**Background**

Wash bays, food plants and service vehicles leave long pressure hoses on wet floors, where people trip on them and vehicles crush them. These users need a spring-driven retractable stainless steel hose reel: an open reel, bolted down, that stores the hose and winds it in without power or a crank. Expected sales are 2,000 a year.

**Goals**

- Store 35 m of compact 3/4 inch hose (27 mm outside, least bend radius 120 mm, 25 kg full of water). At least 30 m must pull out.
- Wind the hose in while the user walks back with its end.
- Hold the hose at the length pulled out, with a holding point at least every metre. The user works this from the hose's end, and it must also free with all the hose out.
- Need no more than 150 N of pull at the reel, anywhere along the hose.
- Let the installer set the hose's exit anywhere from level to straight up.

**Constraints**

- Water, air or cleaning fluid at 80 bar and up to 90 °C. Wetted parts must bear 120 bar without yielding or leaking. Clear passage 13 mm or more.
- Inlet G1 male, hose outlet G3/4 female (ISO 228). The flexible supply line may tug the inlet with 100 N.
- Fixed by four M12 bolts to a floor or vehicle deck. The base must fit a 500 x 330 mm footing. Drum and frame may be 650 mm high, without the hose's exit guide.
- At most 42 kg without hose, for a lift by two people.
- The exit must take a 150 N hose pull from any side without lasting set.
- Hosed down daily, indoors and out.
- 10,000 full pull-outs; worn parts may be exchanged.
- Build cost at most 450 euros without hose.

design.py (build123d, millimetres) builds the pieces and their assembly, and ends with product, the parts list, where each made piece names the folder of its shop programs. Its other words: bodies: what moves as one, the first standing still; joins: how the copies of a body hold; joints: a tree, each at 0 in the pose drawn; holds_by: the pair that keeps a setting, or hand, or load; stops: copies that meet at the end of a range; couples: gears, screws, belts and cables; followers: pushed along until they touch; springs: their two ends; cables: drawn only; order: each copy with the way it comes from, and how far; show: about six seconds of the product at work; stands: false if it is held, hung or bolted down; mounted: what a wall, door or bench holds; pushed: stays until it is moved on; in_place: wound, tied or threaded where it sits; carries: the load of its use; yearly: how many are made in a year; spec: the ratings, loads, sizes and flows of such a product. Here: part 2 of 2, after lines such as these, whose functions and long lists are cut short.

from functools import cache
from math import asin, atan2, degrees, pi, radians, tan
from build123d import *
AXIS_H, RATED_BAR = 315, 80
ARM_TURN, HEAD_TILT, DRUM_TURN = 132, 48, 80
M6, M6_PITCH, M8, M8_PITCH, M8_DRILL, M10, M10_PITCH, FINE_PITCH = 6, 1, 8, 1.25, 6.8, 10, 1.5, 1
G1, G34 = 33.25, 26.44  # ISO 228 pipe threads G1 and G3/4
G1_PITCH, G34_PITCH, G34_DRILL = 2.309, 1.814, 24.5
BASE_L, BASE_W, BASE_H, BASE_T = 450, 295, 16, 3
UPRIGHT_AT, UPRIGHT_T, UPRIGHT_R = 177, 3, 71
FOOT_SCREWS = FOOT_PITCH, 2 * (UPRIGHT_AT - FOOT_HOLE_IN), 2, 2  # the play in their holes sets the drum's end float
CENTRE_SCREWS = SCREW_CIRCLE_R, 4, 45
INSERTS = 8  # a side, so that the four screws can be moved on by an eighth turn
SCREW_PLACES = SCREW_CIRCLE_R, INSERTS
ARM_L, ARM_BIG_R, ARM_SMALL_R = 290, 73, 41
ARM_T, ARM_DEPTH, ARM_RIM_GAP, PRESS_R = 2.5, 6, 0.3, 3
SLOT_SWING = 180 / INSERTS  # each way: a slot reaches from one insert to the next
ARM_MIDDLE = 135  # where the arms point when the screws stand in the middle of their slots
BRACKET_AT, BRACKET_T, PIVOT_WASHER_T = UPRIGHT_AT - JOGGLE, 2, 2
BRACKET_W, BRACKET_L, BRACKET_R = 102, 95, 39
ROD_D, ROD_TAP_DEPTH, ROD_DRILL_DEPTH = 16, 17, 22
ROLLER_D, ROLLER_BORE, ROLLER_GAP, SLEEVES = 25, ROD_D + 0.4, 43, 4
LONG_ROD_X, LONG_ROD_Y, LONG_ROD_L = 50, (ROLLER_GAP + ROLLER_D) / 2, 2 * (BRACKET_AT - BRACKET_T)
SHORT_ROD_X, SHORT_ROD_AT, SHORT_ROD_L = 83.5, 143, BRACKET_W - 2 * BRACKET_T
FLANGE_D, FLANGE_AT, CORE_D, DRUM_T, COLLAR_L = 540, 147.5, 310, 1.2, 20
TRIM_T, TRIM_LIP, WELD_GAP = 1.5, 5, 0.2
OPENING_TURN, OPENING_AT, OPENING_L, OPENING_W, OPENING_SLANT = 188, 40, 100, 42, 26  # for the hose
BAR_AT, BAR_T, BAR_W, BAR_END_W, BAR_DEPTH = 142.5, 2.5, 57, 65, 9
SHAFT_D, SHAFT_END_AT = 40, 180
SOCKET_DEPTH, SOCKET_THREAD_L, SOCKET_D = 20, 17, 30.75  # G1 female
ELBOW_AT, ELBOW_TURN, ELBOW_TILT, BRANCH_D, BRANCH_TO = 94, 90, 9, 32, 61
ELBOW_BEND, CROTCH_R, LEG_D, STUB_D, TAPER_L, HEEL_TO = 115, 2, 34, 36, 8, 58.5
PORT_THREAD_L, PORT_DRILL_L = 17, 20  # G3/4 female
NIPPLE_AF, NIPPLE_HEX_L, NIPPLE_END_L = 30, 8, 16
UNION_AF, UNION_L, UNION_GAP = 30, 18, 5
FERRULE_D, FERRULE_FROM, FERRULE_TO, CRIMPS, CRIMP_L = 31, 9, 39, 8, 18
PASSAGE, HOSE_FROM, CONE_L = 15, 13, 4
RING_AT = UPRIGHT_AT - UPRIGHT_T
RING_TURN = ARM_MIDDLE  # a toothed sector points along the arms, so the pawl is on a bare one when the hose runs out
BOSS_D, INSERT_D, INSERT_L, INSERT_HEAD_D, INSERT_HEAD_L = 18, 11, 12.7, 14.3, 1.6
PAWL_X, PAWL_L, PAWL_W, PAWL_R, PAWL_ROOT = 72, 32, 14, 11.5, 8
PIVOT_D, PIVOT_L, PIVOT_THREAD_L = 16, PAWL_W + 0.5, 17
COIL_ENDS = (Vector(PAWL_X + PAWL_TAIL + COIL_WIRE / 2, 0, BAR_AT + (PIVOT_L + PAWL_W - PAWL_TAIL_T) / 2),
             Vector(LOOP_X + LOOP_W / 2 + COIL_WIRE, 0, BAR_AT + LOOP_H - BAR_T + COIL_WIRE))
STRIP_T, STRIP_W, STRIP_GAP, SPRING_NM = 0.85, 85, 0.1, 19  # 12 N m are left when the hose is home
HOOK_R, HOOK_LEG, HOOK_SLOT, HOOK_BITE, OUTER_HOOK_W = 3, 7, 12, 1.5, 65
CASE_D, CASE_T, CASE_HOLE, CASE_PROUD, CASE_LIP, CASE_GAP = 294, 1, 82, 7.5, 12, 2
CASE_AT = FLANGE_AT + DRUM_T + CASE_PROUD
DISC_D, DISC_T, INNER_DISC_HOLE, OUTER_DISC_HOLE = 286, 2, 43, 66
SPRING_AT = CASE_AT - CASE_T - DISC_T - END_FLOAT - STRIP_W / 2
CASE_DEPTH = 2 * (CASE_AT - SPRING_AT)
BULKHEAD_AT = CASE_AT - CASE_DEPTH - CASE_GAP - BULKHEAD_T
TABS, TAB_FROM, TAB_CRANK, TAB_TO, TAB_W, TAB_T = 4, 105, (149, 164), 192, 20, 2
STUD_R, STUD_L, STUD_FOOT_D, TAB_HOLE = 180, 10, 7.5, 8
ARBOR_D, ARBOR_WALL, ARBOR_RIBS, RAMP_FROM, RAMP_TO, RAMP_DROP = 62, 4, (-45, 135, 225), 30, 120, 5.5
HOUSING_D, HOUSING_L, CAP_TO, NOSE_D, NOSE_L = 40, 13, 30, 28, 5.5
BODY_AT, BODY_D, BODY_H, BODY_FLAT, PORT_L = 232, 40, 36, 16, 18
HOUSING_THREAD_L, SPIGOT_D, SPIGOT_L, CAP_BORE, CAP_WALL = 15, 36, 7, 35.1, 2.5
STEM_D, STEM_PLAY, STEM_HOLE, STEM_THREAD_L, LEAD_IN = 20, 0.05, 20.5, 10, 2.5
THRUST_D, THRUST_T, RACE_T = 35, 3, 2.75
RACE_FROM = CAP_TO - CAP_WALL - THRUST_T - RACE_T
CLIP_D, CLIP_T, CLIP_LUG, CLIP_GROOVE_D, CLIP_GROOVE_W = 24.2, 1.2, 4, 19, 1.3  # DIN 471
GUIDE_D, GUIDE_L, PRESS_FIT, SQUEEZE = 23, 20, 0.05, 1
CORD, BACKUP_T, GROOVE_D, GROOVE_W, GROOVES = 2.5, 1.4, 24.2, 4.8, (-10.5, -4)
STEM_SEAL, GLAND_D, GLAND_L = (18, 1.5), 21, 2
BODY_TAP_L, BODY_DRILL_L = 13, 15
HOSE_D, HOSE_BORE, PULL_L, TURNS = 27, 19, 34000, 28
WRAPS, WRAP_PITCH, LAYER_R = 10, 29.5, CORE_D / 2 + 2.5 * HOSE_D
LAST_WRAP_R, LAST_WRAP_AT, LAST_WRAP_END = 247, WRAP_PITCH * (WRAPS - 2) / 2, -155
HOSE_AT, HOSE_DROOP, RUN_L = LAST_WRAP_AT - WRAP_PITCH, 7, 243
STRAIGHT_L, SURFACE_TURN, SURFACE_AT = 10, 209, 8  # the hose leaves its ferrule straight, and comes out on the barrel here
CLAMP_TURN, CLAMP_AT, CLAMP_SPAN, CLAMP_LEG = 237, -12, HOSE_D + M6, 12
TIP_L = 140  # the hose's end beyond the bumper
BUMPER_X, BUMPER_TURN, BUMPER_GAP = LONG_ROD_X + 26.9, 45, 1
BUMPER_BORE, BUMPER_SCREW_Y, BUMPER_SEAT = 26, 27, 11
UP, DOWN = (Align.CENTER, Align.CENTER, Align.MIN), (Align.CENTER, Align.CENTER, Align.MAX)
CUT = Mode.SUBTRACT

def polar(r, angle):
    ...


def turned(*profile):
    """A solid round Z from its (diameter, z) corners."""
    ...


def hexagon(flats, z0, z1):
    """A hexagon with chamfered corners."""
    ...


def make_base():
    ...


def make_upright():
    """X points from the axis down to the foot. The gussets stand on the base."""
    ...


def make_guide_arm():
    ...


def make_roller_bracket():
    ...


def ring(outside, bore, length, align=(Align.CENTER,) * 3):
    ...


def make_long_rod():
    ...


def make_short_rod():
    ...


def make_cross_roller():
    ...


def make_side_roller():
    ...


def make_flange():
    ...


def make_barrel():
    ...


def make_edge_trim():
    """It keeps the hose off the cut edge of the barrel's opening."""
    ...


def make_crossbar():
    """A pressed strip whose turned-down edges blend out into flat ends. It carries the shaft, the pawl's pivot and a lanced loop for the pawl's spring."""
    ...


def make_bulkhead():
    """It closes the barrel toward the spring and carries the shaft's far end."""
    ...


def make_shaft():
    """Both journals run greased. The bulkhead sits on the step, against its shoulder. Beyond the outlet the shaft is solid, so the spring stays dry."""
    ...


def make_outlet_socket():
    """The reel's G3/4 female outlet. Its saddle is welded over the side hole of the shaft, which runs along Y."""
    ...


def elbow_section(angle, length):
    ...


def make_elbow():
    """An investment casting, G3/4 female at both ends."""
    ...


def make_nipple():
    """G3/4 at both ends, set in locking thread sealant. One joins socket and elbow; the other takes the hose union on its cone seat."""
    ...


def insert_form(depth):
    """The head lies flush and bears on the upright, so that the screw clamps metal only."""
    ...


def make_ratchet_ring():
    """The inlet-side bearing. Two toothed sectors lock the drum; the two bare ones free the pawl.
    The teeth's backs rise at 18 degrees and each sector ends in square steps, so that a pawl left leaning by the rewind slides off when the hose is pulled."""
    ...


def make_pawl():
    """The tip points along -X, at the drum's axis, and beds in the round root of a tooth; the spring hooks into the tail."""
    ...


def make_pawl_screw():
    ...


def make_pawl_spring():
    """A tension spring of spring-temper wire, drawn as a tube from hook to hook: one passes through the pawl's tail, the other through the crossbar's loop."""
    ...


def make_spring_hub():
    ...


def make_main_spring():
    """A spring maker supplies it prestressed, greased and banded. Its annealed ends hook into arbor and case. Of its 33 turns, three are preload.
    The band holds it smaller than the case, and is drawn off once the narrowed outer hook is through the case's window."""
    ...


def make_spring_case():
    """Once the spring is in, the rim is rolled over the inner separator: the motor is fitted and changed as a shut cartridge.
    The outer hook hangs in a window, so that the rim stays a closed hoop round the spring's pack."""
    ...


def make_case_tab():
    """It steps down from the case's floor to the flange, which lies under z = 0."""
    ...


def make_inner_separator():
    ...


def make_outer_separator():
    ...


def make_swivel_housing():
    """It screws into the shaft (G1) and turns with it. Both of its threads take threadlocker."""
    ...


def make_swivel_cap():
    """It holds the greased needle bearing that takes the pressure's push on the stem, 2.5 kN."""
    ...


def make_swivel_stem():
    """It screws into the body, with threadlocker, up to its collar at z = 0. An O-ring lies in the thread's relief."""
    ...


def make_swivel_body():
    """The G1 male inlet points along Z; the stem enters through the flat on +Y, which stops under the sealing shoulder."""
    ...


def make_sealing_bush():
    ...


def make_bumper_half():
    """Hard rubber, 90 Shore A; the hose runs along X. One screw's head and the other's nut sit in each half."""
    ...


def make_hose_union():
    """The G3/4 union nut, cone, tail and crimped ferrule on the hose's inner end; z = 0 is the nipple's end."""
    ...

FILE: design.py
def make_hose():
    """It leaves the union, passes through the barrel in a bend of radius 121, runs under the clamp and lies in three layers and one wrap."""
    start, side = Plane(UNION), WRAP_PITCH * (WRAPS - 1) / 2
    with BuildPart() as part:
        with BuildSketch(Plane.XZ):  # the wraps are rings, and the layers underneath one block with room for the clamp
            with Locations((CORE_D / 2, 0)):
                Rectangle(LAYER_R - CORE_D / 2, 2 * side + HOSE_D - 1, align=(Align.MIN, Align.CENTER))
            with Locations((LAYER_R, 0)), GridLocations(0, WRAP_PITCH, 1, WRAPS):
                Circle(HOSE_D / 2)
            with Locations((LAST_WRAP_R, -LAST_WRAP_AT)):
                Circle(HOSE_D / 2)
                Rectangle(HOSE_D, HOSE_D / 2, align=(Align.MAX, Align.CENTER))
        revolve()
        with BuildSketch(Plane.XZ.rotated((0, 0, CLAMP_TURN - 85))), Locations((CORE_D / 2, 0)):
            Rectangle(2.5 * HOSE_D, 7 * HOSE_D)
        revolve(revolution_arc=90, mode=CUT)
        with BuildLine() as tail:
            run = Line(start.offset(HOSE_FROM).origin, start.offset(FERRULE_TO + STRAIGHT_L).origin)
            for lift, turn, z in ((TRIM_T, SURFACE_TURN, SURFACE_AT), (0, CLAMP_TURN, CLAMP_AT)):
                run = TangentArc(run @ 1, polar((CORE_D + HOSE_D) / 2 + lift, turn) + (0, 0, z), tangent=run % 1)
            Line(run @ 1, run @ 1 + (run % 1) * HOSE_D)
        with BuildSketch(start.offset(HOSE_FROM)):
            Circle(HOSE_D / 2)
            Circle(HOSE_BORE / 2, mode=CUT)
        sweep(path=tail.wire())
    return part.part

def make_hose_clamp():
    """A U-bolt holds the hose on the barrel, which lies under z = 0. It ends the pay-out, and keeps a tug off the union."""
    with BuildPart() as part:
        with BuildLine(Plane.XZ):
            leg = Line((CLAMP_SPAN / 2, -CLAMP_LEG), (CLAMP_SPAN / 2, HOSE_D / 2 - SQUEEZE))
            bow = JernArc(leg @ 1, (0, 1), CLAMP_SPAN / 2, 180)
            Line(bow @ 1, (-CLAMP_SPAN / 2, -CLAMP_LEG))
        with BuildSketch(Plane.XY.offset(-CLAMP_LEG)), Locations((CLAMP_SPAN / 2, 0)):
            Circle(M6 / 2)
        sweep()
    return part.part


def make_hose_end():
    return ring(HOSE_D, HOSE_BORE, RUN_L + TIP_L, UP)


def cap_screw(d, length):
    head, key = {5: (8.5, 4), 8: (13, 6), 10: (16, 8)}[d]
    with BuildPart() as part:
        add(turned((0, -length), (d - 1.2, -length), (d, 0.6 - length), (d, 0), (head, 0), (head, 0.9 * d), (head - 0.18 * d, d), (0, d)))
        with BuildSketch(Plane.XY.offset(d)):
            RegularPolygon(key / 2, 6, major_radius=False)
        extrude(amount=-0.55 * d, mode=CUT)
    return part.part


def nut(d, flats, high, *extra):
    """A hexagon nut; extra is the profile of its flange or locking collar."""
    with BuildPart() as part:
        add(hexagon(flats, 0, high))
        if extra:
            add(turned((0, extra[0][1]), *extra, (0, extra[-1][1])))
        Hole(d / 2)
    return part.part


def o_ring(bore, cord):
    return Torus((bore + cord) / 2, cord / 2)


def make_backup_ring():
    with BuildPart() as part:
        add(ring(GROOVE_D, STEM_D, BACKUP_T, DOWN))
        Box(GROOVE_D, 0.3, 6 * BACKUP_T, rotation=(45, 0, 0), align=(Align.MIN, Align.CENTER, Align.CENTER), mode=CUT)
    return part.part


def make_circlip():
    with BuildPart() as part:
        with BuildSketch():
            Circle(CLIP_D / 2)
            with PolarLocations((CLIP_GROOVE_D + CLIP_LUG) / 2, 2, -15, 60):
                Circle(CLIP_LUG / 2)
                Circle(CLIP_LUG / 4, mode=CUT)
            Circle(CLIP_GROOVE_D / 2, mode=CUT)
            Rectangle(CLIP_D, CLIP_LUG / 2, align=(Align.MIN, Align.CENTER), mode=CUT)
        extrude(amount=-CLIP_T)
    return part.part


def make_insert():
    with BuildPart() as part:
        add(insert_form(INSERT_L))  # drawn to its tapered seat, without the knurls that melt into the wall
        Hole(M8 / 2)
    return part.part


# Frames whose Z runs along the drum's axis toward the inlet. Turned by FAR, Z points out of the spring side.
AXIS = Location((0, 0, AXIS_H), (90, 0, 0))
FAR = Rot(180, 0, 0)
SIDES = Location(), FAR
DRUM, ARM = AXIS * Rot(0, 0, DRUM_TURN), AXIS * Rot(0, 0, ARM_TURN)
HEAD = ARM * Pos(ARM_L, 0) * Rot(0, 0, HEAD_TILT)
BRANCH = Pos(0, 0, ELBOW_AT) * Rot(0, 0, ELBOW_TURN) * Plane.YZ.location
ELBOW, OUTLET = BRANCH * Pos(0, 0, BRANCH_TO + NIPPLE_HEX_L) * Rot(0, 0, -ELBOW_TILT), elbow_section(ELBOW_BEND, LEG_D)
NIPPLE = ELBOW * OUTLET
CLAMP = Rot(0, 0, CLAMP_TURN) * Pos(CORE_D / 2, 0, CLAMP_AT) * Rot(0, 90, 0)
UNION = NIPPLE * Pos(0, 0, NIPPLE_HEX_L + NIPPLE_END_L)
FAR_FACE = DRUM * FAR * Pos(0, 0, FLANGE_AT + DRUM_T)
RING = AXIS * Pos(0, 0, RING_AT)
COIL = DRUM * Plane(COIL_ENDS[0], x_dir=(0, 1, 0), z_dir=COIL_ENDS[1] - COIL_ENDS[0]).location * Rot(0, 0, 90)
MOTOR = AXIS * Rot(0, 0, 90) * FAR
HUB = MOTOR * Pos(0, 0, RING_AT)
HOUSING, STEM = DRUM * Pos(0, 0, SHAFT_END_AT), AXIS * Pos(0, 0, BODY_AT - BODY_FLAT)
BUMPER = HEAD * Pos(BUMPER_X, 0, -HOSE_AT) * Rot(0, 0, HOSE_DROOP)
WRAP = AXIS * Rot(0, 0, LAST_WRAP_END)
HALVES = [BUMPER * Rot(BUMPER_TURN, 0, 0) * side for side in SIDES]
LONG_RODS = [HEAD * Pos(LONG_ROD_X, y) for y in (LONG_ROD_Y, -LONG_ROD_Y)]
SHORT_RODS = [HEAD * Pos(SHORT_ROD_X, 0, z) * Rot(90, 0, 0) for z in (SHORT_ROD_AT, -SHORT_ROD_AT)]
SLEEVE_PLACES = [place * Pos(0, 0, LONG_ROD_L * (0.5 - (k + 0.5) / SLEEVES)) for k in range(SLEEVES) for place in LONG_RODS]

if __name__ == "__main__":
    upright, arm, bracket, long_rod, short_rod = make_upright(), make_guide_arm(), make_roller_bracket(), make_long_rod(), make_short_rod()
    cross_roller, side_roller, tab, bumper_half, drum_flange = make_cross_roller(), make_side_roller(), make_case_tab(), make_bumper_half(), make_flange()
    seal, backup, insert, washer = o_ring(STEM_D, CORD), make_backup_ring(), make_insert(), ring(20, 10.5, PIVOT_WASHER_T, UP)
    m5, m8, m10, nipple = cap_screw(5, 30), cap_screw(8, 16), cap_screw(10, 20), make_nipple()
    weld_stud, case_nut = turned((0, 0), (STUD_FOOT_D, 0), (STUD_FOOT_D, 1), (M6, 1), (M6, STUD_L), (0, STUD_L)), nut(6, 10, 6, (14.2, 0), (14.2, 1.1), (9.4, 2))
    m5_nut, flange_nut = nut(5, 8, 4.7, (7.5, 4.7), (6.4, 6.2)), nut(10, 15, 10, (21.8, 0), (21.8, 1.5), (14, 3))
    m6_nut, m10_nut = nut(6, 10, 5.2, (9.4, 5.2), (8, 7)), nut(10, 16, 8.4, (15, 8.4), (12.8, 11.4))
    feet = GridLocations(*FOOT_SCREWS).locations
    centres, quarters = PolarLocations(*CENTRE_SCREWS).locations, PolarLocations(0, TABS).locations
    assembly = Compound(children=[
        Pos() * make_base(),  # Base-1
        *[AXIS * Rot(0, 0, -90) * side * Pos(0, 0, UPRIGHT_AT) * upright for side in SIDES],  # Upright
        *[place * Pos(0, 0, BASE_H - BASE_T) * FAR * m10 for place in feet],  # Base screw
        *[place * Pos(0, 0, BASE_H + UPRIGHT_T) * flange_nut for place in feet],  # Base nut
        RING * Rot(0, 0, RING_TURN) * make_ratchet_ring(),  # Ratchet ring-1
        HUB * make_spring_hub(),  # Spring hub-1
        *[side * place * insert for side in (RING, HUB) for place in PolarLocations(*SCREW_PLACES)],  # Insert
        *[side * place * Pos(0, 0, UPRIGHT_T + ARM_T) * m8 for side in (RING, HUB) for place in centres],  # Centre screw
        *[ARM * side * Pos(0, 0, UPRIGHT_AT) * arm for side in SIDES],  # Guide arm
        *[HEAD * side * Pos(0, 0, BRACKET_AT) * bracket for side in SIDES],  # Roller bracket
        *[HEAD * side * Pos(0, 0, BRACKET_AT - BRACKET_T) * FAR * m10 for side in SIDES],  # Pivot screw
        *[HEAD * side * Pos(0, 0, BRACKET_AT + ARM_T) * washer for side in SIDES],  # Pivot washer
        *[HEAD * side * Pos(0, 0, BRACKET_AT + ARM_T + PIVOT_WASHER_T) * m10_nut for side in SIDES],  # Pivot nut
        *[place * long_rod for place in LONG_RODS],  # Long rod
        *[place * short_rod for place in SHORT_RODS],  # Short rod
        *[place * side * Pos(0, 0, BRACKET_AT) * m8 for side in SIDES for place in LONG_RODS],  # Rod screw
        *[place * side * Pos(0, 0, BRACKET_W / 2) * m8 for side in SIDES for place in SHORT_RODS],  # Rod screw
        *[place * cross_roller for place in SLEEVE_PLACES],  # Cross roller

        *[place * side_roller for place in SHORT_RODS],  # Side roller
        DRUM * Pos(0, 0, FLANGE_AT) * drum_flange,  # Inlet flange-1
        DRUM * FAR * Pos(0, 0, FLANGE_AT) * drum_flange,  # Far flange-1
        DRUM * make_barrel(),  # Barrel-1
        DRUM * make_edge_trim(),  # Edge trim-1
        DRUM * Pos(0, 0, BAR_AT) * make_crossbar(),  # Crossbar-1
        DRUM * Pos(0, 0, -BULKHEAD_AT) * make_bulkhead(),  # Bulkhead-1
        DRUM * Rot(0, 0, ELBOW_TURN) * make_shaft(),  # Shaft-1
        DRUM * BRANCH * make_outlet_socket(),  # Outlet socket-1
        DRUM * ELBOW * make_elbow(),  # Elbow-1
        *[DRUM * place * nipple for place in (NIPPLE, BRANCH * Pos(0, 0, BRANCH_TO) * Rot(0, 0, 30))],  # Nipple
        DRUM * Pos(PAWL_X, 0, BAR_AT + (PIVOT_L - PAWL_W) / 2) * make_pawl(),  # Pawl-1
        DRUM * Pos(PAWL_X, 0, BAR_AT) * make_pawl_screw(),  # Pawl screw-1
        DRUM * Pos(PAWL_X, 0, BAR_AT - BAR_T) * FAR * m10_nut,  # Pawl nut-1
        COIL * make_pawl_spring(),  # Pawl spring-1
        MOTOR * Pos(0, 0, CASE_AT) * make_spring_case(),  # Spring case-1
        *[FAR_FACE * place * tab for place in quarters],  # Case tab
        *[FAR_FACE * place * Pos(STUD_R, 0) * weld_stud for place in quarters],  # Case stud
        *[FAR_FACE * place * Pos(STUD_R, 0, TAB_T) * case_nut for place in quarters],  # Case nut
        MOTOR * Pos(0, 0, SPRING_AT) * make_main_spring(),  # Main spring-1
        DRUM * FAR * Pos(0, 0, CASE_AT - CASE_DEPTH + CASE_T) * make_inner_separator(),  # Inner separator-1
        DRUM * FAR * Pos(0, 0, CASE_AT - CASE_T - DISC_T) * make_outer_separator(),  # Outer separator-1
        HOUSING * Pos(0, 0, -SOCKET_DEPTH) * make_sealing_bush(),  # Sealing bush-1
        HOUSING * make_swivel_housing(),  # Swivel housing-1
        HOUSING * Pos(0, 0, HOUSING_L + SPIGOT_L) * ring(GUIDE_D + PRESS_FIT, STEM_D, GUIDE_L, DOWN),  # Guide bush-1
        *[HOUSING * Pos(0, 0, z - BACKUP_T / 2) * seal for z in GROOVES],  # O-ring
        *[HOUSING * Pos(0, 0, z + GROOVE_W / 2) * backup for z in GROOVES],  # Back-up ring
        HOUSING * make_swivel_cap(),  # Swivel cap-1
        HOUSING * Pos(0, 0, RACE_FROM + RACE_T) * ring(THRUST_D, STEM_D, THRUST_T, UP),  # Thrust bearing-1
        HOUSING * Pos(0, 0, RACE_FROM) * ring(THRUST_D, STEM_D, RACE_T, UP),  # Thrust race-1
        HOUSING * Pos(0, 0, RACE_FROM) * make_circlip(),  # Circlip-1
        STEM * make_swivel_stem(),  # Swivel stem-1
        STEM * Pos(0, 0, GLAND_L / 2) * o_ring(*STEM_SEAL),  # Stem seal-1
        Pos(0, -BODY_AT, AXIS_H) * make_swivel_body(),  # Swivel body-1
        DRUM * UNION * make_hose_union(),  # Hose union-1
        DRUM * make_hose(),  # Hose-1
        DRUM * CLAMP * make_hose_clamp(),  # Hose clamp-1
        *[DRUM * CLAMP * place * Pos(0, 0, -DRUM_T - 0.05) * FAR * m6_nut for place in GridLocations(CLAMP_SPAN, 0, 2, 1)],  # Clamp nut
        BUMPER * Pos(-RUN_L, 0) * Rot(0, 90, 0) * make_hose_end(),  # Hose end-1
        *[place * bumper_half for place in HALVES],  # Bumper half
        *[place * Pos(0, BUMPER_SCREW_Y, BUMPER_SEAT) * m5 for place in HALVES],  # Bumper screw
        *[place * Pos(0, -BUMPER_SCREW_Y, BUMPER_SEAT) * m5_nut for place in HALVES],  # Bumper nut
    ])


def at(frame, x=0, y=0, z=0):
    return list((frame * Pos(x, y, z)).position)


def way(frame, x=0, y=0, z=0):
    return list(Vector(at(frame, x, y, z)) - frame.position)


def copies(name, *numbers):
    return [f"{name}-{k}" for k in numbers]


def every(count, *names):
    return [f"{name}-{k + 1}" for name in names for k in range(count)]


def put(names, side, travel):
    return {"put": names, "from": side, "travel": travel}


def made(material, finish, *names, **more):
    return {name: {"folder": name.lower().replace(" ", "_"), "material": material, "finish": finish, **more} for name in names}


def thread(male, d, pitch, start, end):
    return {"male": male, "d": d, "pitch": pitch, "from": start, "to": end}


def hinge(name, on, place, **more):
    return {"name": name, "type": "hinge", "on": on, "moves": name, "at": at(place), "axis": way(place, z=1), **more}


FRONT, BACK, ABOVE, BELOW, OUT = [0, -1, 0], [0, 1, 0], [0, 0, 1], [0, 0, -1], way(HEAD, x=1)
PAY_OUT = PULL_L / TURNS / 360  # hose a degree of the drum; it falls from 4.3 to 2.9 mm as the layers come off
STEEL = "stainless steel"
HOSE = {"bought": "compact wire-braided rubber hose 3/4 inch, 80 bar, least bend radius 120, 35 m, with crimped G3/4 union", "material": "rubber NBR", "finish": "#4a4aa0 rubber"}
FASTENERS = {  # centre and rod screws take threadlocker; the others have locking nuts
    "Base screw": "ISO4762 M10x20", "Centre screw": "ISO4762 M8x16", "Rod screw": "ISO4762 M8x16",
    "Pivot screw": "ISO4762 M10x20", "Pivot washer": "ISO7089 M10", "Pivot nut": "ISO7040 M10", "Pawl nut": "ISO7040 M10",
    "Clamp nut": "ISO7040 M6", "Bumper screw": "ISO4762 M5x30", "Bumper nut": "ISO7040 M5",
}
ROLLERS = dict(zip(every(2 * SLEEVES, "Cross roller") + every(2, "Side roller"), SLEEVE_PLACES + SHORT_RODS))
RING_INSERTS, HUB_INSERTS = every(INSERTS, "Insert"), every(2 * INSERTS, "Insert")[INSERTS:]
BEHIND_BAR = [[0, 25, 0], way(DRUM, y=-60), [0, -100, 0]]
pieces = {
    **made("stainless steel 304", STEEL, "Base", "Upright", "Guide arm", "Roller bracket", "Case tab", "Pawl spring", "Barrel", "Crossbar", "Bulkhead", "Shaft", "Outlet socket"),
    **made("stainless steel 304", STEEL, "Inlet flange", "Far flange", folder="flange"),
    **made("stainless steel 304", STEEL, "Spring case", set=True),
    **made("stainless steel 303", STEEL, "Long rod", "Short rod", "Nipple", "Pawl screw", "Swivel housing", "Swivel cap", "Swivel stem", "Swivel body"),
    **made("stainless steel 304", "grey cast stainless steel", "Elbow"),
    **made("PA6-GF30", "black plastic", "Pawl"),
    **made("acetal (POM)", "black plastic", "Ratchet ring", "Spring hub", "Cross roller", "Side roller"),
    **made("PP", "black plastic", "Inner separator", "Outer separator"),
    **made("rubber FKM", "black rubber", "Sealing bush"),
    **made("rubber EPDM", "black rubber", "Bumper half"),
    **{name: {"bought": size, "finish": STEEL} for name, size in FASTENERS.items()},
    "Base nut": {"bought": "DIN6923 M10 serrated flange nut A2", "material": "stainless steel 304", "finish": STEEL, "grams": 11},
    "Case stud": {"bought": "weld stud ISO 13918 PT M6 x 10 A2", "material": "stainless steel 304", "finish": STEEL},
    "Case nut": {"bought": "DIN6923 M6 serrated flange nut A2", "material": "stainless steel 304", "finish": STEEL},
    "Hose clamp": {"bought": "U-bolt M6 for 27 mm pipe, A2", "material": "stainless steel 304", "finish": STEEL},
    "Insert": {"bought": "knurled heat-set insert M8 x 12.7, flanged", "material": "brass C360", "finish": "brass"},
    "O-ring": {"bought": "ORING 20x2.5", "material": "rubber FKM"},
    "Stem seal": {"bought": "ORING 18x1.5", "material": "rubber FKM"},
    "Back-up ring": {"bought": "scarf-cut back-up ring 20 x 24.2 x 1.4", "material": "PTFE", "finish": "white plastic", "flexible": True},
    "Guide bush": {"bought": "PTFE-lined bronze bush 20 x 23 x 20", "material": "phosphor bronze", "finish": "bronze"},
    "Circlip": {"bought": "circlip DIN 471 20 x 1.2, stainless", "material": "stainless spring steel 301", "finish": STEEL, "flexible": True},
    **{name: {"bought": "stainless needle thrust bearing AXK 2035 with washers AS and LS", "material": "stainless steel 420", "finish": STEEL} for name in ("Thrust bearing", "Thrust race")},
    "Edge trim": {"bought": "clip-on edge trim for 1 to 2 mm sheet, 0.33 m", "material": "rubber EPDM", "finish": "black rubber"},
    "Main spring": {"bought": "prestressed power spring 85 x 0.85 mm, 22 m, strip of 2100 MPa, 33 turns, 12 to 19 N m, hooked ends, the outer one 65 wide", "material": "spring steel", "finish": "blackened steel", "grams": 12500},
    "Hose": {**HOSE, "grams": 15000, "prop": True},  # the reel stores it and is sold without it, but pulling it also winds the spring
    "Hose end": {**HOSE, "grams": 165},  # no piece of its own: hose, hose end and crimped union are one flexible line
    "Hose union": {**HOSE, "material": "stainless steel 304", "finish": STEEL, "grams": 130},
}
for name, threads in {
    "Long rod": [thread(False, M8, M8_PITCH, [0, 0, k * LONG_ROD_L / 2], [0, 0, k * (LONG_ROD_L / 2 - ROD_TAP_DEPTH)]) for k in (1, -1)],
    "Short rod": [thread(False, M8, M8_PITCH, [0, 0, k * SHORT_ROD_L / 2], [0, 0, k * (SHORT_ROD_L / 2 - ROD_TAP_DEPTH)]) for k in (1, -1)],
    "Shaft": [thread(False, G1, G1_PITCH, [0, 0, SHAFT_END_AT], [0, 0, SHAFT_END_AT - SOCKET_THREAD_L])],
    "Swivel housing": [thread(True, G1, G1_PITCH, [0, 0, 0], [0, 0, -HOUSING_THREAD_L]), thread(True, SPIGOT_D, FINE_PITCH, [0, 0, HOUSING_L], [0, 0, HOUSING_L + SPIGOT_L])],
    "Swivel cap": [thread(False, SPIGOT_D, FINE_PITCH, [0, 0, HOUSING_L], [0, 0, HOUSING_L + SPIGOT_L + 1])],
    "Swivel stem": [thread(True, STEM_D, FINE_PITCH, [0, 0, 0], [0, 0, STEM_THREAD_L])],
    "Swivel body": [thread(False, STEM_D, FINE_PITCH, [0, BODY_FLAT, 0], [0, BODY_FLAT - BODY_TAP_L, 0]), thread(True, G1, G1_PITCH, [0, 0, BODY_H / 2], [0, 0, BODY_H / 2 + PORT_L])],
    "Outlet socket": [thread(False, G34, G34_PITCH, [0, 0, BRANCH_TO], [0, 0, BRANCH_TO - PORT_THREAD_L])],
    "Elbow": [thread(False, G34, G34_PITCH, at(mouth), at(mouth, z=-PORT_THREAD_L)) for mouth in (FAR, OUTLET)],
    "Nipple": [thread(True, G34, G34_PITCH, [0, 0, 0], [0, 0, -NIPPLE_END_L]), thread(True, G34, G34_PITCH, [0, 0, NIPPLE_HEX_L], [0, 0, NIPPLE_HEX_L + NIPPLE_END_L])],
    "Hose union": [thread(False, G34, G34_PITCH, [0, 0, UNION_GAP - NIPPLE_END_L], [0, 0, 0])],
    "Base nut": [thread(False, M10, M10_PITCH, [0, 0, 0], [0, 0, 10])],
    "Case stud": [thread(True, M6, M6_PITCH, [0, 0, 1], [0, 0, STUD_L])],
    "Case nut": [thread(False, M6, M6_PITCH, [0, 0, 0], [0, 0, 6])],
    "Hose clamp": [thread(True, M6, M6_PITCH, [k * CLAMP_SPAN / 2, 0, 3], [k * CLAMP_SPAN / 2, 0, -CLAMP_LEG]) for k in (1, -1)],
    "Insert": [thread(False, M8, M8_PITCH, [0, 0, 0], [0, 0, -INSERT_L])],
    "Pawl screw": [thread(True, M10, M10_PITCH, [0, 0, 0], [0, 0, -PIVOT_THREAD_L])],
}.items():
    pieces[name]["threads"] = threads

product = {
    "name": "Spring-driven stainless steel hose reel",
    "yearly": 2000,
    "pieces": pieces,
    "bodies": {
        "frame": ["Base-1"],
        "arms": every(2, "Guide arm"),
        "head": every(2, "Pivot screw", "Pivot washer", "Pivot nut", "Roller bracket", "Long rod", "Short rod") + every(8, "Rod screw"),
        "drum": every(1, "Shaft", "Inlet flange", "Far flange", "Barrel", "Edge trim", "Crossbar", "Bulkhead", "Outlet socket", "Elbow", "Hose union", "Hose", "Hose clamp")
        + every(1, "Pawl screw", "Pawl nut", "Pawl spring") + every(2, "Nipple", "Clamp nut")
        + every(1, "Spring case", "Main spring", "Inner separator", "Outer separator") + every(TABS, "Case tab", "Case stud", "Case nut")
        + every(1, "Sealing bush", "Swivel housing", "Guide bush", "Swivel cap", "Thrust bearing") + every(2, "O-ring", "Back-up ring"),
        "pawl": ["Pawl-1"],
        "swivel": every(1, "Swivel stem", "Swivel body", "Stem seal", "Thrust race", "Circlip"),
        "hose end": ["Hose end-1"] + every(2, "Bumper half", "Bumper screw", "Bumper nut"),
        **{name.lower(): [name] for name in ROLLERS},
    },
    "joins": [
        # TIG welds
        *[["Shaft-1", name, "weld"] for name in ("Outlet socket-1", "Crossbar-1", "Bulkhead-1")], ["Bulkhead-1", "Barrel-1", "weld"], ["Crossbar-1", "Inlet flange-1", "weld"],
        # spot welds
        ["Inlet flange-1", "Barrel-1", "weld"], ["Far flange-1", "Barrel-1", "weld"], *[[name, "Spring case-1", "weld"] for name in every(TABS, "Case tab")],
        # capacitor-discharge stud welds
        *[[name, "Far flange-1", "weld"] for name in every(TABS, "Case stud")],
        # the knurled inserts are melted in
        *[[name, "Ratchet ring-1", "press"] for name in RING_INSERTS], *[[name, "Spring hub-1", "press"] for name in HUB_INSERTS],
        ["Guide bush-1", "Swivel housing-1", "press"], ["Edge trim-1", "Barrel-1", "clamp"],
        *[[name, "Hose end-1", "clamp"] for name in every(2, "Bumper half")],
    ],
    "joints": [
        hinge("drum", "frame", AXIS),  # not endless: the hose runs out after 28 turns, two before the spring is solid
        hinge("pawl", "drum", DRUM * Pos(PAWL_X, 0, BAR_AT), range=[-60, 60]),  # it has no stops; the teeth lean it up to 52 degrees either way
        hinge("swivel", "drum", HOUSING),  # the supply line keeps it still while the drum turns
        # The eight centre screws clamp the arms, at 15 N m. This is the slots' range. At its end the next inserts show in the slots, and the screws are moved
        # over one by one: so the arms reach every angle, upright and level too, and the hub never comes free. The ratchet ring is then reset to point along them
        hinge("arms", "frame", AXIS, range=[ARM_MIDDLE - ARM_TURN - SLOT_SWING, ARM_MIDDLE - ARM_TURN + SLOT_SWING], holds_by=["Upright-1", "Guide arm-1"]),
        # The two pivot nuts clamp the head. It tilts as soon as they are slack, as the hose bends with it and needn't be pulled out
        hinge("head", "arms", HEAD, range=[-100, 5], holds_by=["Roller bracket-1", "Guide arm-1"], after={"pull": 430}),
        # The hose runs loose between the head's rollers and stays on the drum at the end; the hand or the latch holds it
        {"name": "pull", "type": "slide", "on": "arms", "moves": "hose end", "holds_by": "hand", "at": at(BUMPER), "axis": way(BUMPER, x=1), "range": [0, PULL_L]},
        *[hinge(name.lower(), "head", place) for name, place in ROLLERS.items()],
    ],
    "stops": [{"joint": "pull", "at": 0, "between": ["Bumper half-2", "Cross roller-7"]}],
    "couples": [{"follows": "drum", "drive": "pull", "ratio": 1 / PAY_OUT, "cable": True}],
    "followers": [{"joint": "pawl", "between": ["Pawl-1", "Ratchet ring-1"], "pushed": True}],  # past the teeth its spring centres it
    "springs": [
        {"copy": "Main spring-1", "from": ["frame", at(MOTOR, ARBOR_D / 2 - 2, HOOK_R, SPRING_AT)], "to": ["drum", at(MOTOR, CASE_D / 2, -HOOK_R, SPRING_AT)]},
        {"copy": "Pawl spring-1", "from": ["pawl", at(DRUM, *COIL_ENDS[0])], "to": ["drum", at(DRUM, *COIL_ENDS[1])]},
    ],
    "cables": [{"d": HOSE_D, "finish": HOSE["finish"], "through": [
        ["drum", at(WRAP, 0, LAST_WRAP_R, -LAST_WRAP_AT), way(WRAP, x=-1)], ["arms", at(BUMPER, -RUN_L - 5), way(BUMPER, x=1)],
        ["hose end", at(BUMPER, -RUN_L), way(BUMPER, x=1)]]}],
    "order": [
        {"put": ["Shaft-1"]}, put(["Outlet socket-1"], way(DRUM * BRANCH, z=1), 30), put(["Bulkhead-1"], BACK, 110),
        put(["Barrel-1"], FRONT, 330), put(["Inlet flange-1"], FRONT, 80), put(["Crossbar-1"], FRONT, 80),
        {"group": "studded flange", "steps": [{"put": ["Far flange-1"]}, put(every(TABS, "Case stud"), BACK, 20)]}, put(["@studded flange"], BACK, 40),
        put(["Edge trim-1"], way(DRUM * Rot(0, 0, OPENING_TURN), x=1), 150),
        *[{"put": [name], "path": [way(DRUM * place, z=out), [0, -120, 0]]} for name, place, out in (("Nipple-2", BRANCH, 18), ("Elbow-1", BRANCH, 18), ("Nipple-1", NIPPLE, 25))],
        put(["Pawl-1"], FRONT, 60), put(["Pawl screw-1"], FRONT, 70), {"put": ["Pawl nut-1"], "path": BEHIND_BAR}, put(["Pawl spring-1"], FRONT, 40),
        {"group": "spring motor", "steps": [{"put": ["Spring case-1"]}, put(every(TABS, "Case tab"), BACK, 10),
                                            *[put([name], FRONT, 110) for name in ("Outer separator-1", "Main spring-1", "Inner separator-1")]]},
        put(["@spring motor"], BACK, 110), put(every(TABS, "Case nut"), BACK, 20),
        {"group": "hub", "steps": [{"put": ["Spring hub-1"]}, put(HUB_INSERTS, BACK, 20)]}, put(["@hub"], BACK, 110),

        {"group": "ring", "steps": [{"put": ["Ratchet ring-1"]}, put(RING_INSERTS, FRONT, 20)]}, put(["@ring"], FRONT, 60),
        put(["Upright-1"], FRONT, 60), put(["Guide arm-1"], FRONT, 40), put(copies("Centre screw", 1, 2, 3, 4), FRONT, 40),
        put(["Upright-2"], BACK, 60), put(["Guide arm-2"], BACK, 40), put(copies("Centre screw", 5, 6, 7, 8), BACK, 40),
        put(["Base-1"], BELOW, 20), put(every(4, "Base screw"), BELOW, 40),
        *[{"put": [f"Base nut-{k + 1}"], "path": [[0, 0, 15], [0, -30 * y, 0], [200 * x, 0, 0]]} for k, (x, y) in enumerate(((-1, -1), (-1, 1), (1, -1), (1, 1)))],
        {"group": "guide head", "steps": [
            {"put": ["Roller bracket-1"]}, put(copies("Long rod", 1, 2), BACK, 40), put(copies("Rod screw", 1, 2), FRONT, 20),
            *[put(copies("Cross roller", 2 * k + 1, 2 * k + 2), BACK, LONG_ROD_L + 5) for k in range(SLEEVES)],
            put(["Roller bracket-2"], BACK, 40), put(copies("Rod screw", 3, 4), BACK, 20),
            *[step for k in (1, 2) for step in ({"group": f"side roller {k}", "steps": [{"put": [f"Short rod-{k}"]}, put([f"Side roller-{k}"], ABOVE, 100)]}, put([f"@side roller {k}"], OUT, 30))],
            put(copies("Rod screw", 5, 6), ABOVE, 20), put(copies("Rod screw", 7, 8), BELOW, 20)]},
        put(["@guide head"], way(ARM, x=1), 90), put(["Pivot screw-1"], BACK, 25), put(["Pivot screw-2"], FRONT, 25),
        *[put([f"Pivot {name}-{k}"], side, 25) for name in ("washer", "nut") for k, side in ((1, FRONT), (2, BACK))],
        put(["Sealing bush-1"], FRONT, 30),
        # The housing is tightened in the shaft while the spanner can reach its flats; the stem and its cap follow.
        {"group": "housing", "steps": [{"put": ["Swivel housing-1"]}, put(["Guide bush-1"], FRONT, 25),
                                       *[put([f"{name}-{k}"], BACK, 20) for k in (2, 1) for name in ("Back-up ring", "O-ring")]]}, put(["@housing"], FRONT, 25),
        {"group": "stem", "steps": [{"put": ["Swivel stem-1"]}, put(["Stem seal-1"], FRONT, 15), put(["Swivel body-1"], FRONT, 15), put(["Swivel cap-1"], BACK, 50),
                                    put(["Thrust bearing-1", "Thrust race-1"], BACK, 50), put(["Circlip-1"], BACK, 50)]}, put(["@stem"], FRONT, 40),
        # The union comes in through the barrel on its hose, which is clamped and wound on while the spring's hook slips round the arbor. The wound drum is
        # given three turns of preload and latched; then the hose's end is fed out through the rollers, and the bumper is clamped on
        {"put": ["Hose union-1"], "path": [*[way(DRUM * NIPPLE, *move) for move in ((0, 0, 20), (37, -22, 35), (0, 0, 115))], [-400, 0, 0]]}, put(["Hose clamp-1"], way(DRUM * CLAMP, z=1), 130),
        *[{"put": [name], "path": [way(DRUM * CLAMP, z=-25), [0, -230, 0]]} for name in copies("Clamp nut", 2, 1)], {"put": ["Hose-1"], "in_place": "wound"},
        {"group": "bumper", "steps": [{"put": ["Hose end-1"]}, *[put([f"Bumper {name}-{k + 1}"], way(HALVES[k], z=1), 60) for name in ("half", "nut", "screw") for k in (0, 1)]]},
        put(["@bumper"], way(BUMPER, x=1), 60),
    ],
    "show": [{"move": {"pull": turn * PAY_OUT, "swivel": -turn, "cross roller-7": degrees(2 * turn * PAY_OUT / ROLLER_D)}, "seconds": seconds}
             for turn, seconds in ((82, 2), (72, 0.8), (125, 1.2), (0, 2))],
    "spec": {
        "size": [None, None, AXIS_H + FLANGE_D / 2], "grams": 33500,
        "mates": [["Swivel body-1", "G1"], ["Elbow-1", "G3/4"]],
        "flows": [{"of": "water", "bar": RATED_BAR, "in": [0, -BODY_AT, AXIS_H + BODY_H / 2 + PORT_L - 3], "out": at(DRUM * UNION, z=HOSE_FROM - 3), "bore": 15}],
        "loads": [*[{"in": f"{name}-1", "bar": RATED_BAR} for name in ("Swivel body", "Swivel stem", "Shaft", "Outlet socket", "Elbow", "Nipple")],
                  {"on": "Cross roller-7", "newtons": 150, "way": BELOW}, {"joint": "drum", "newton_metres": SPRING_NM}],
        "work": [{"drive": "pull", "by": "arm", "out": "drum", "travel": 360 * TURNS, "newtons": 1000 * SPRING_NM}],
    },
    "carries": [{"on": ["Barrel-1"], "newtons": 250}],  # the hose, full of water
    "stands": False,
    "mounted": ["Base-1"],
}
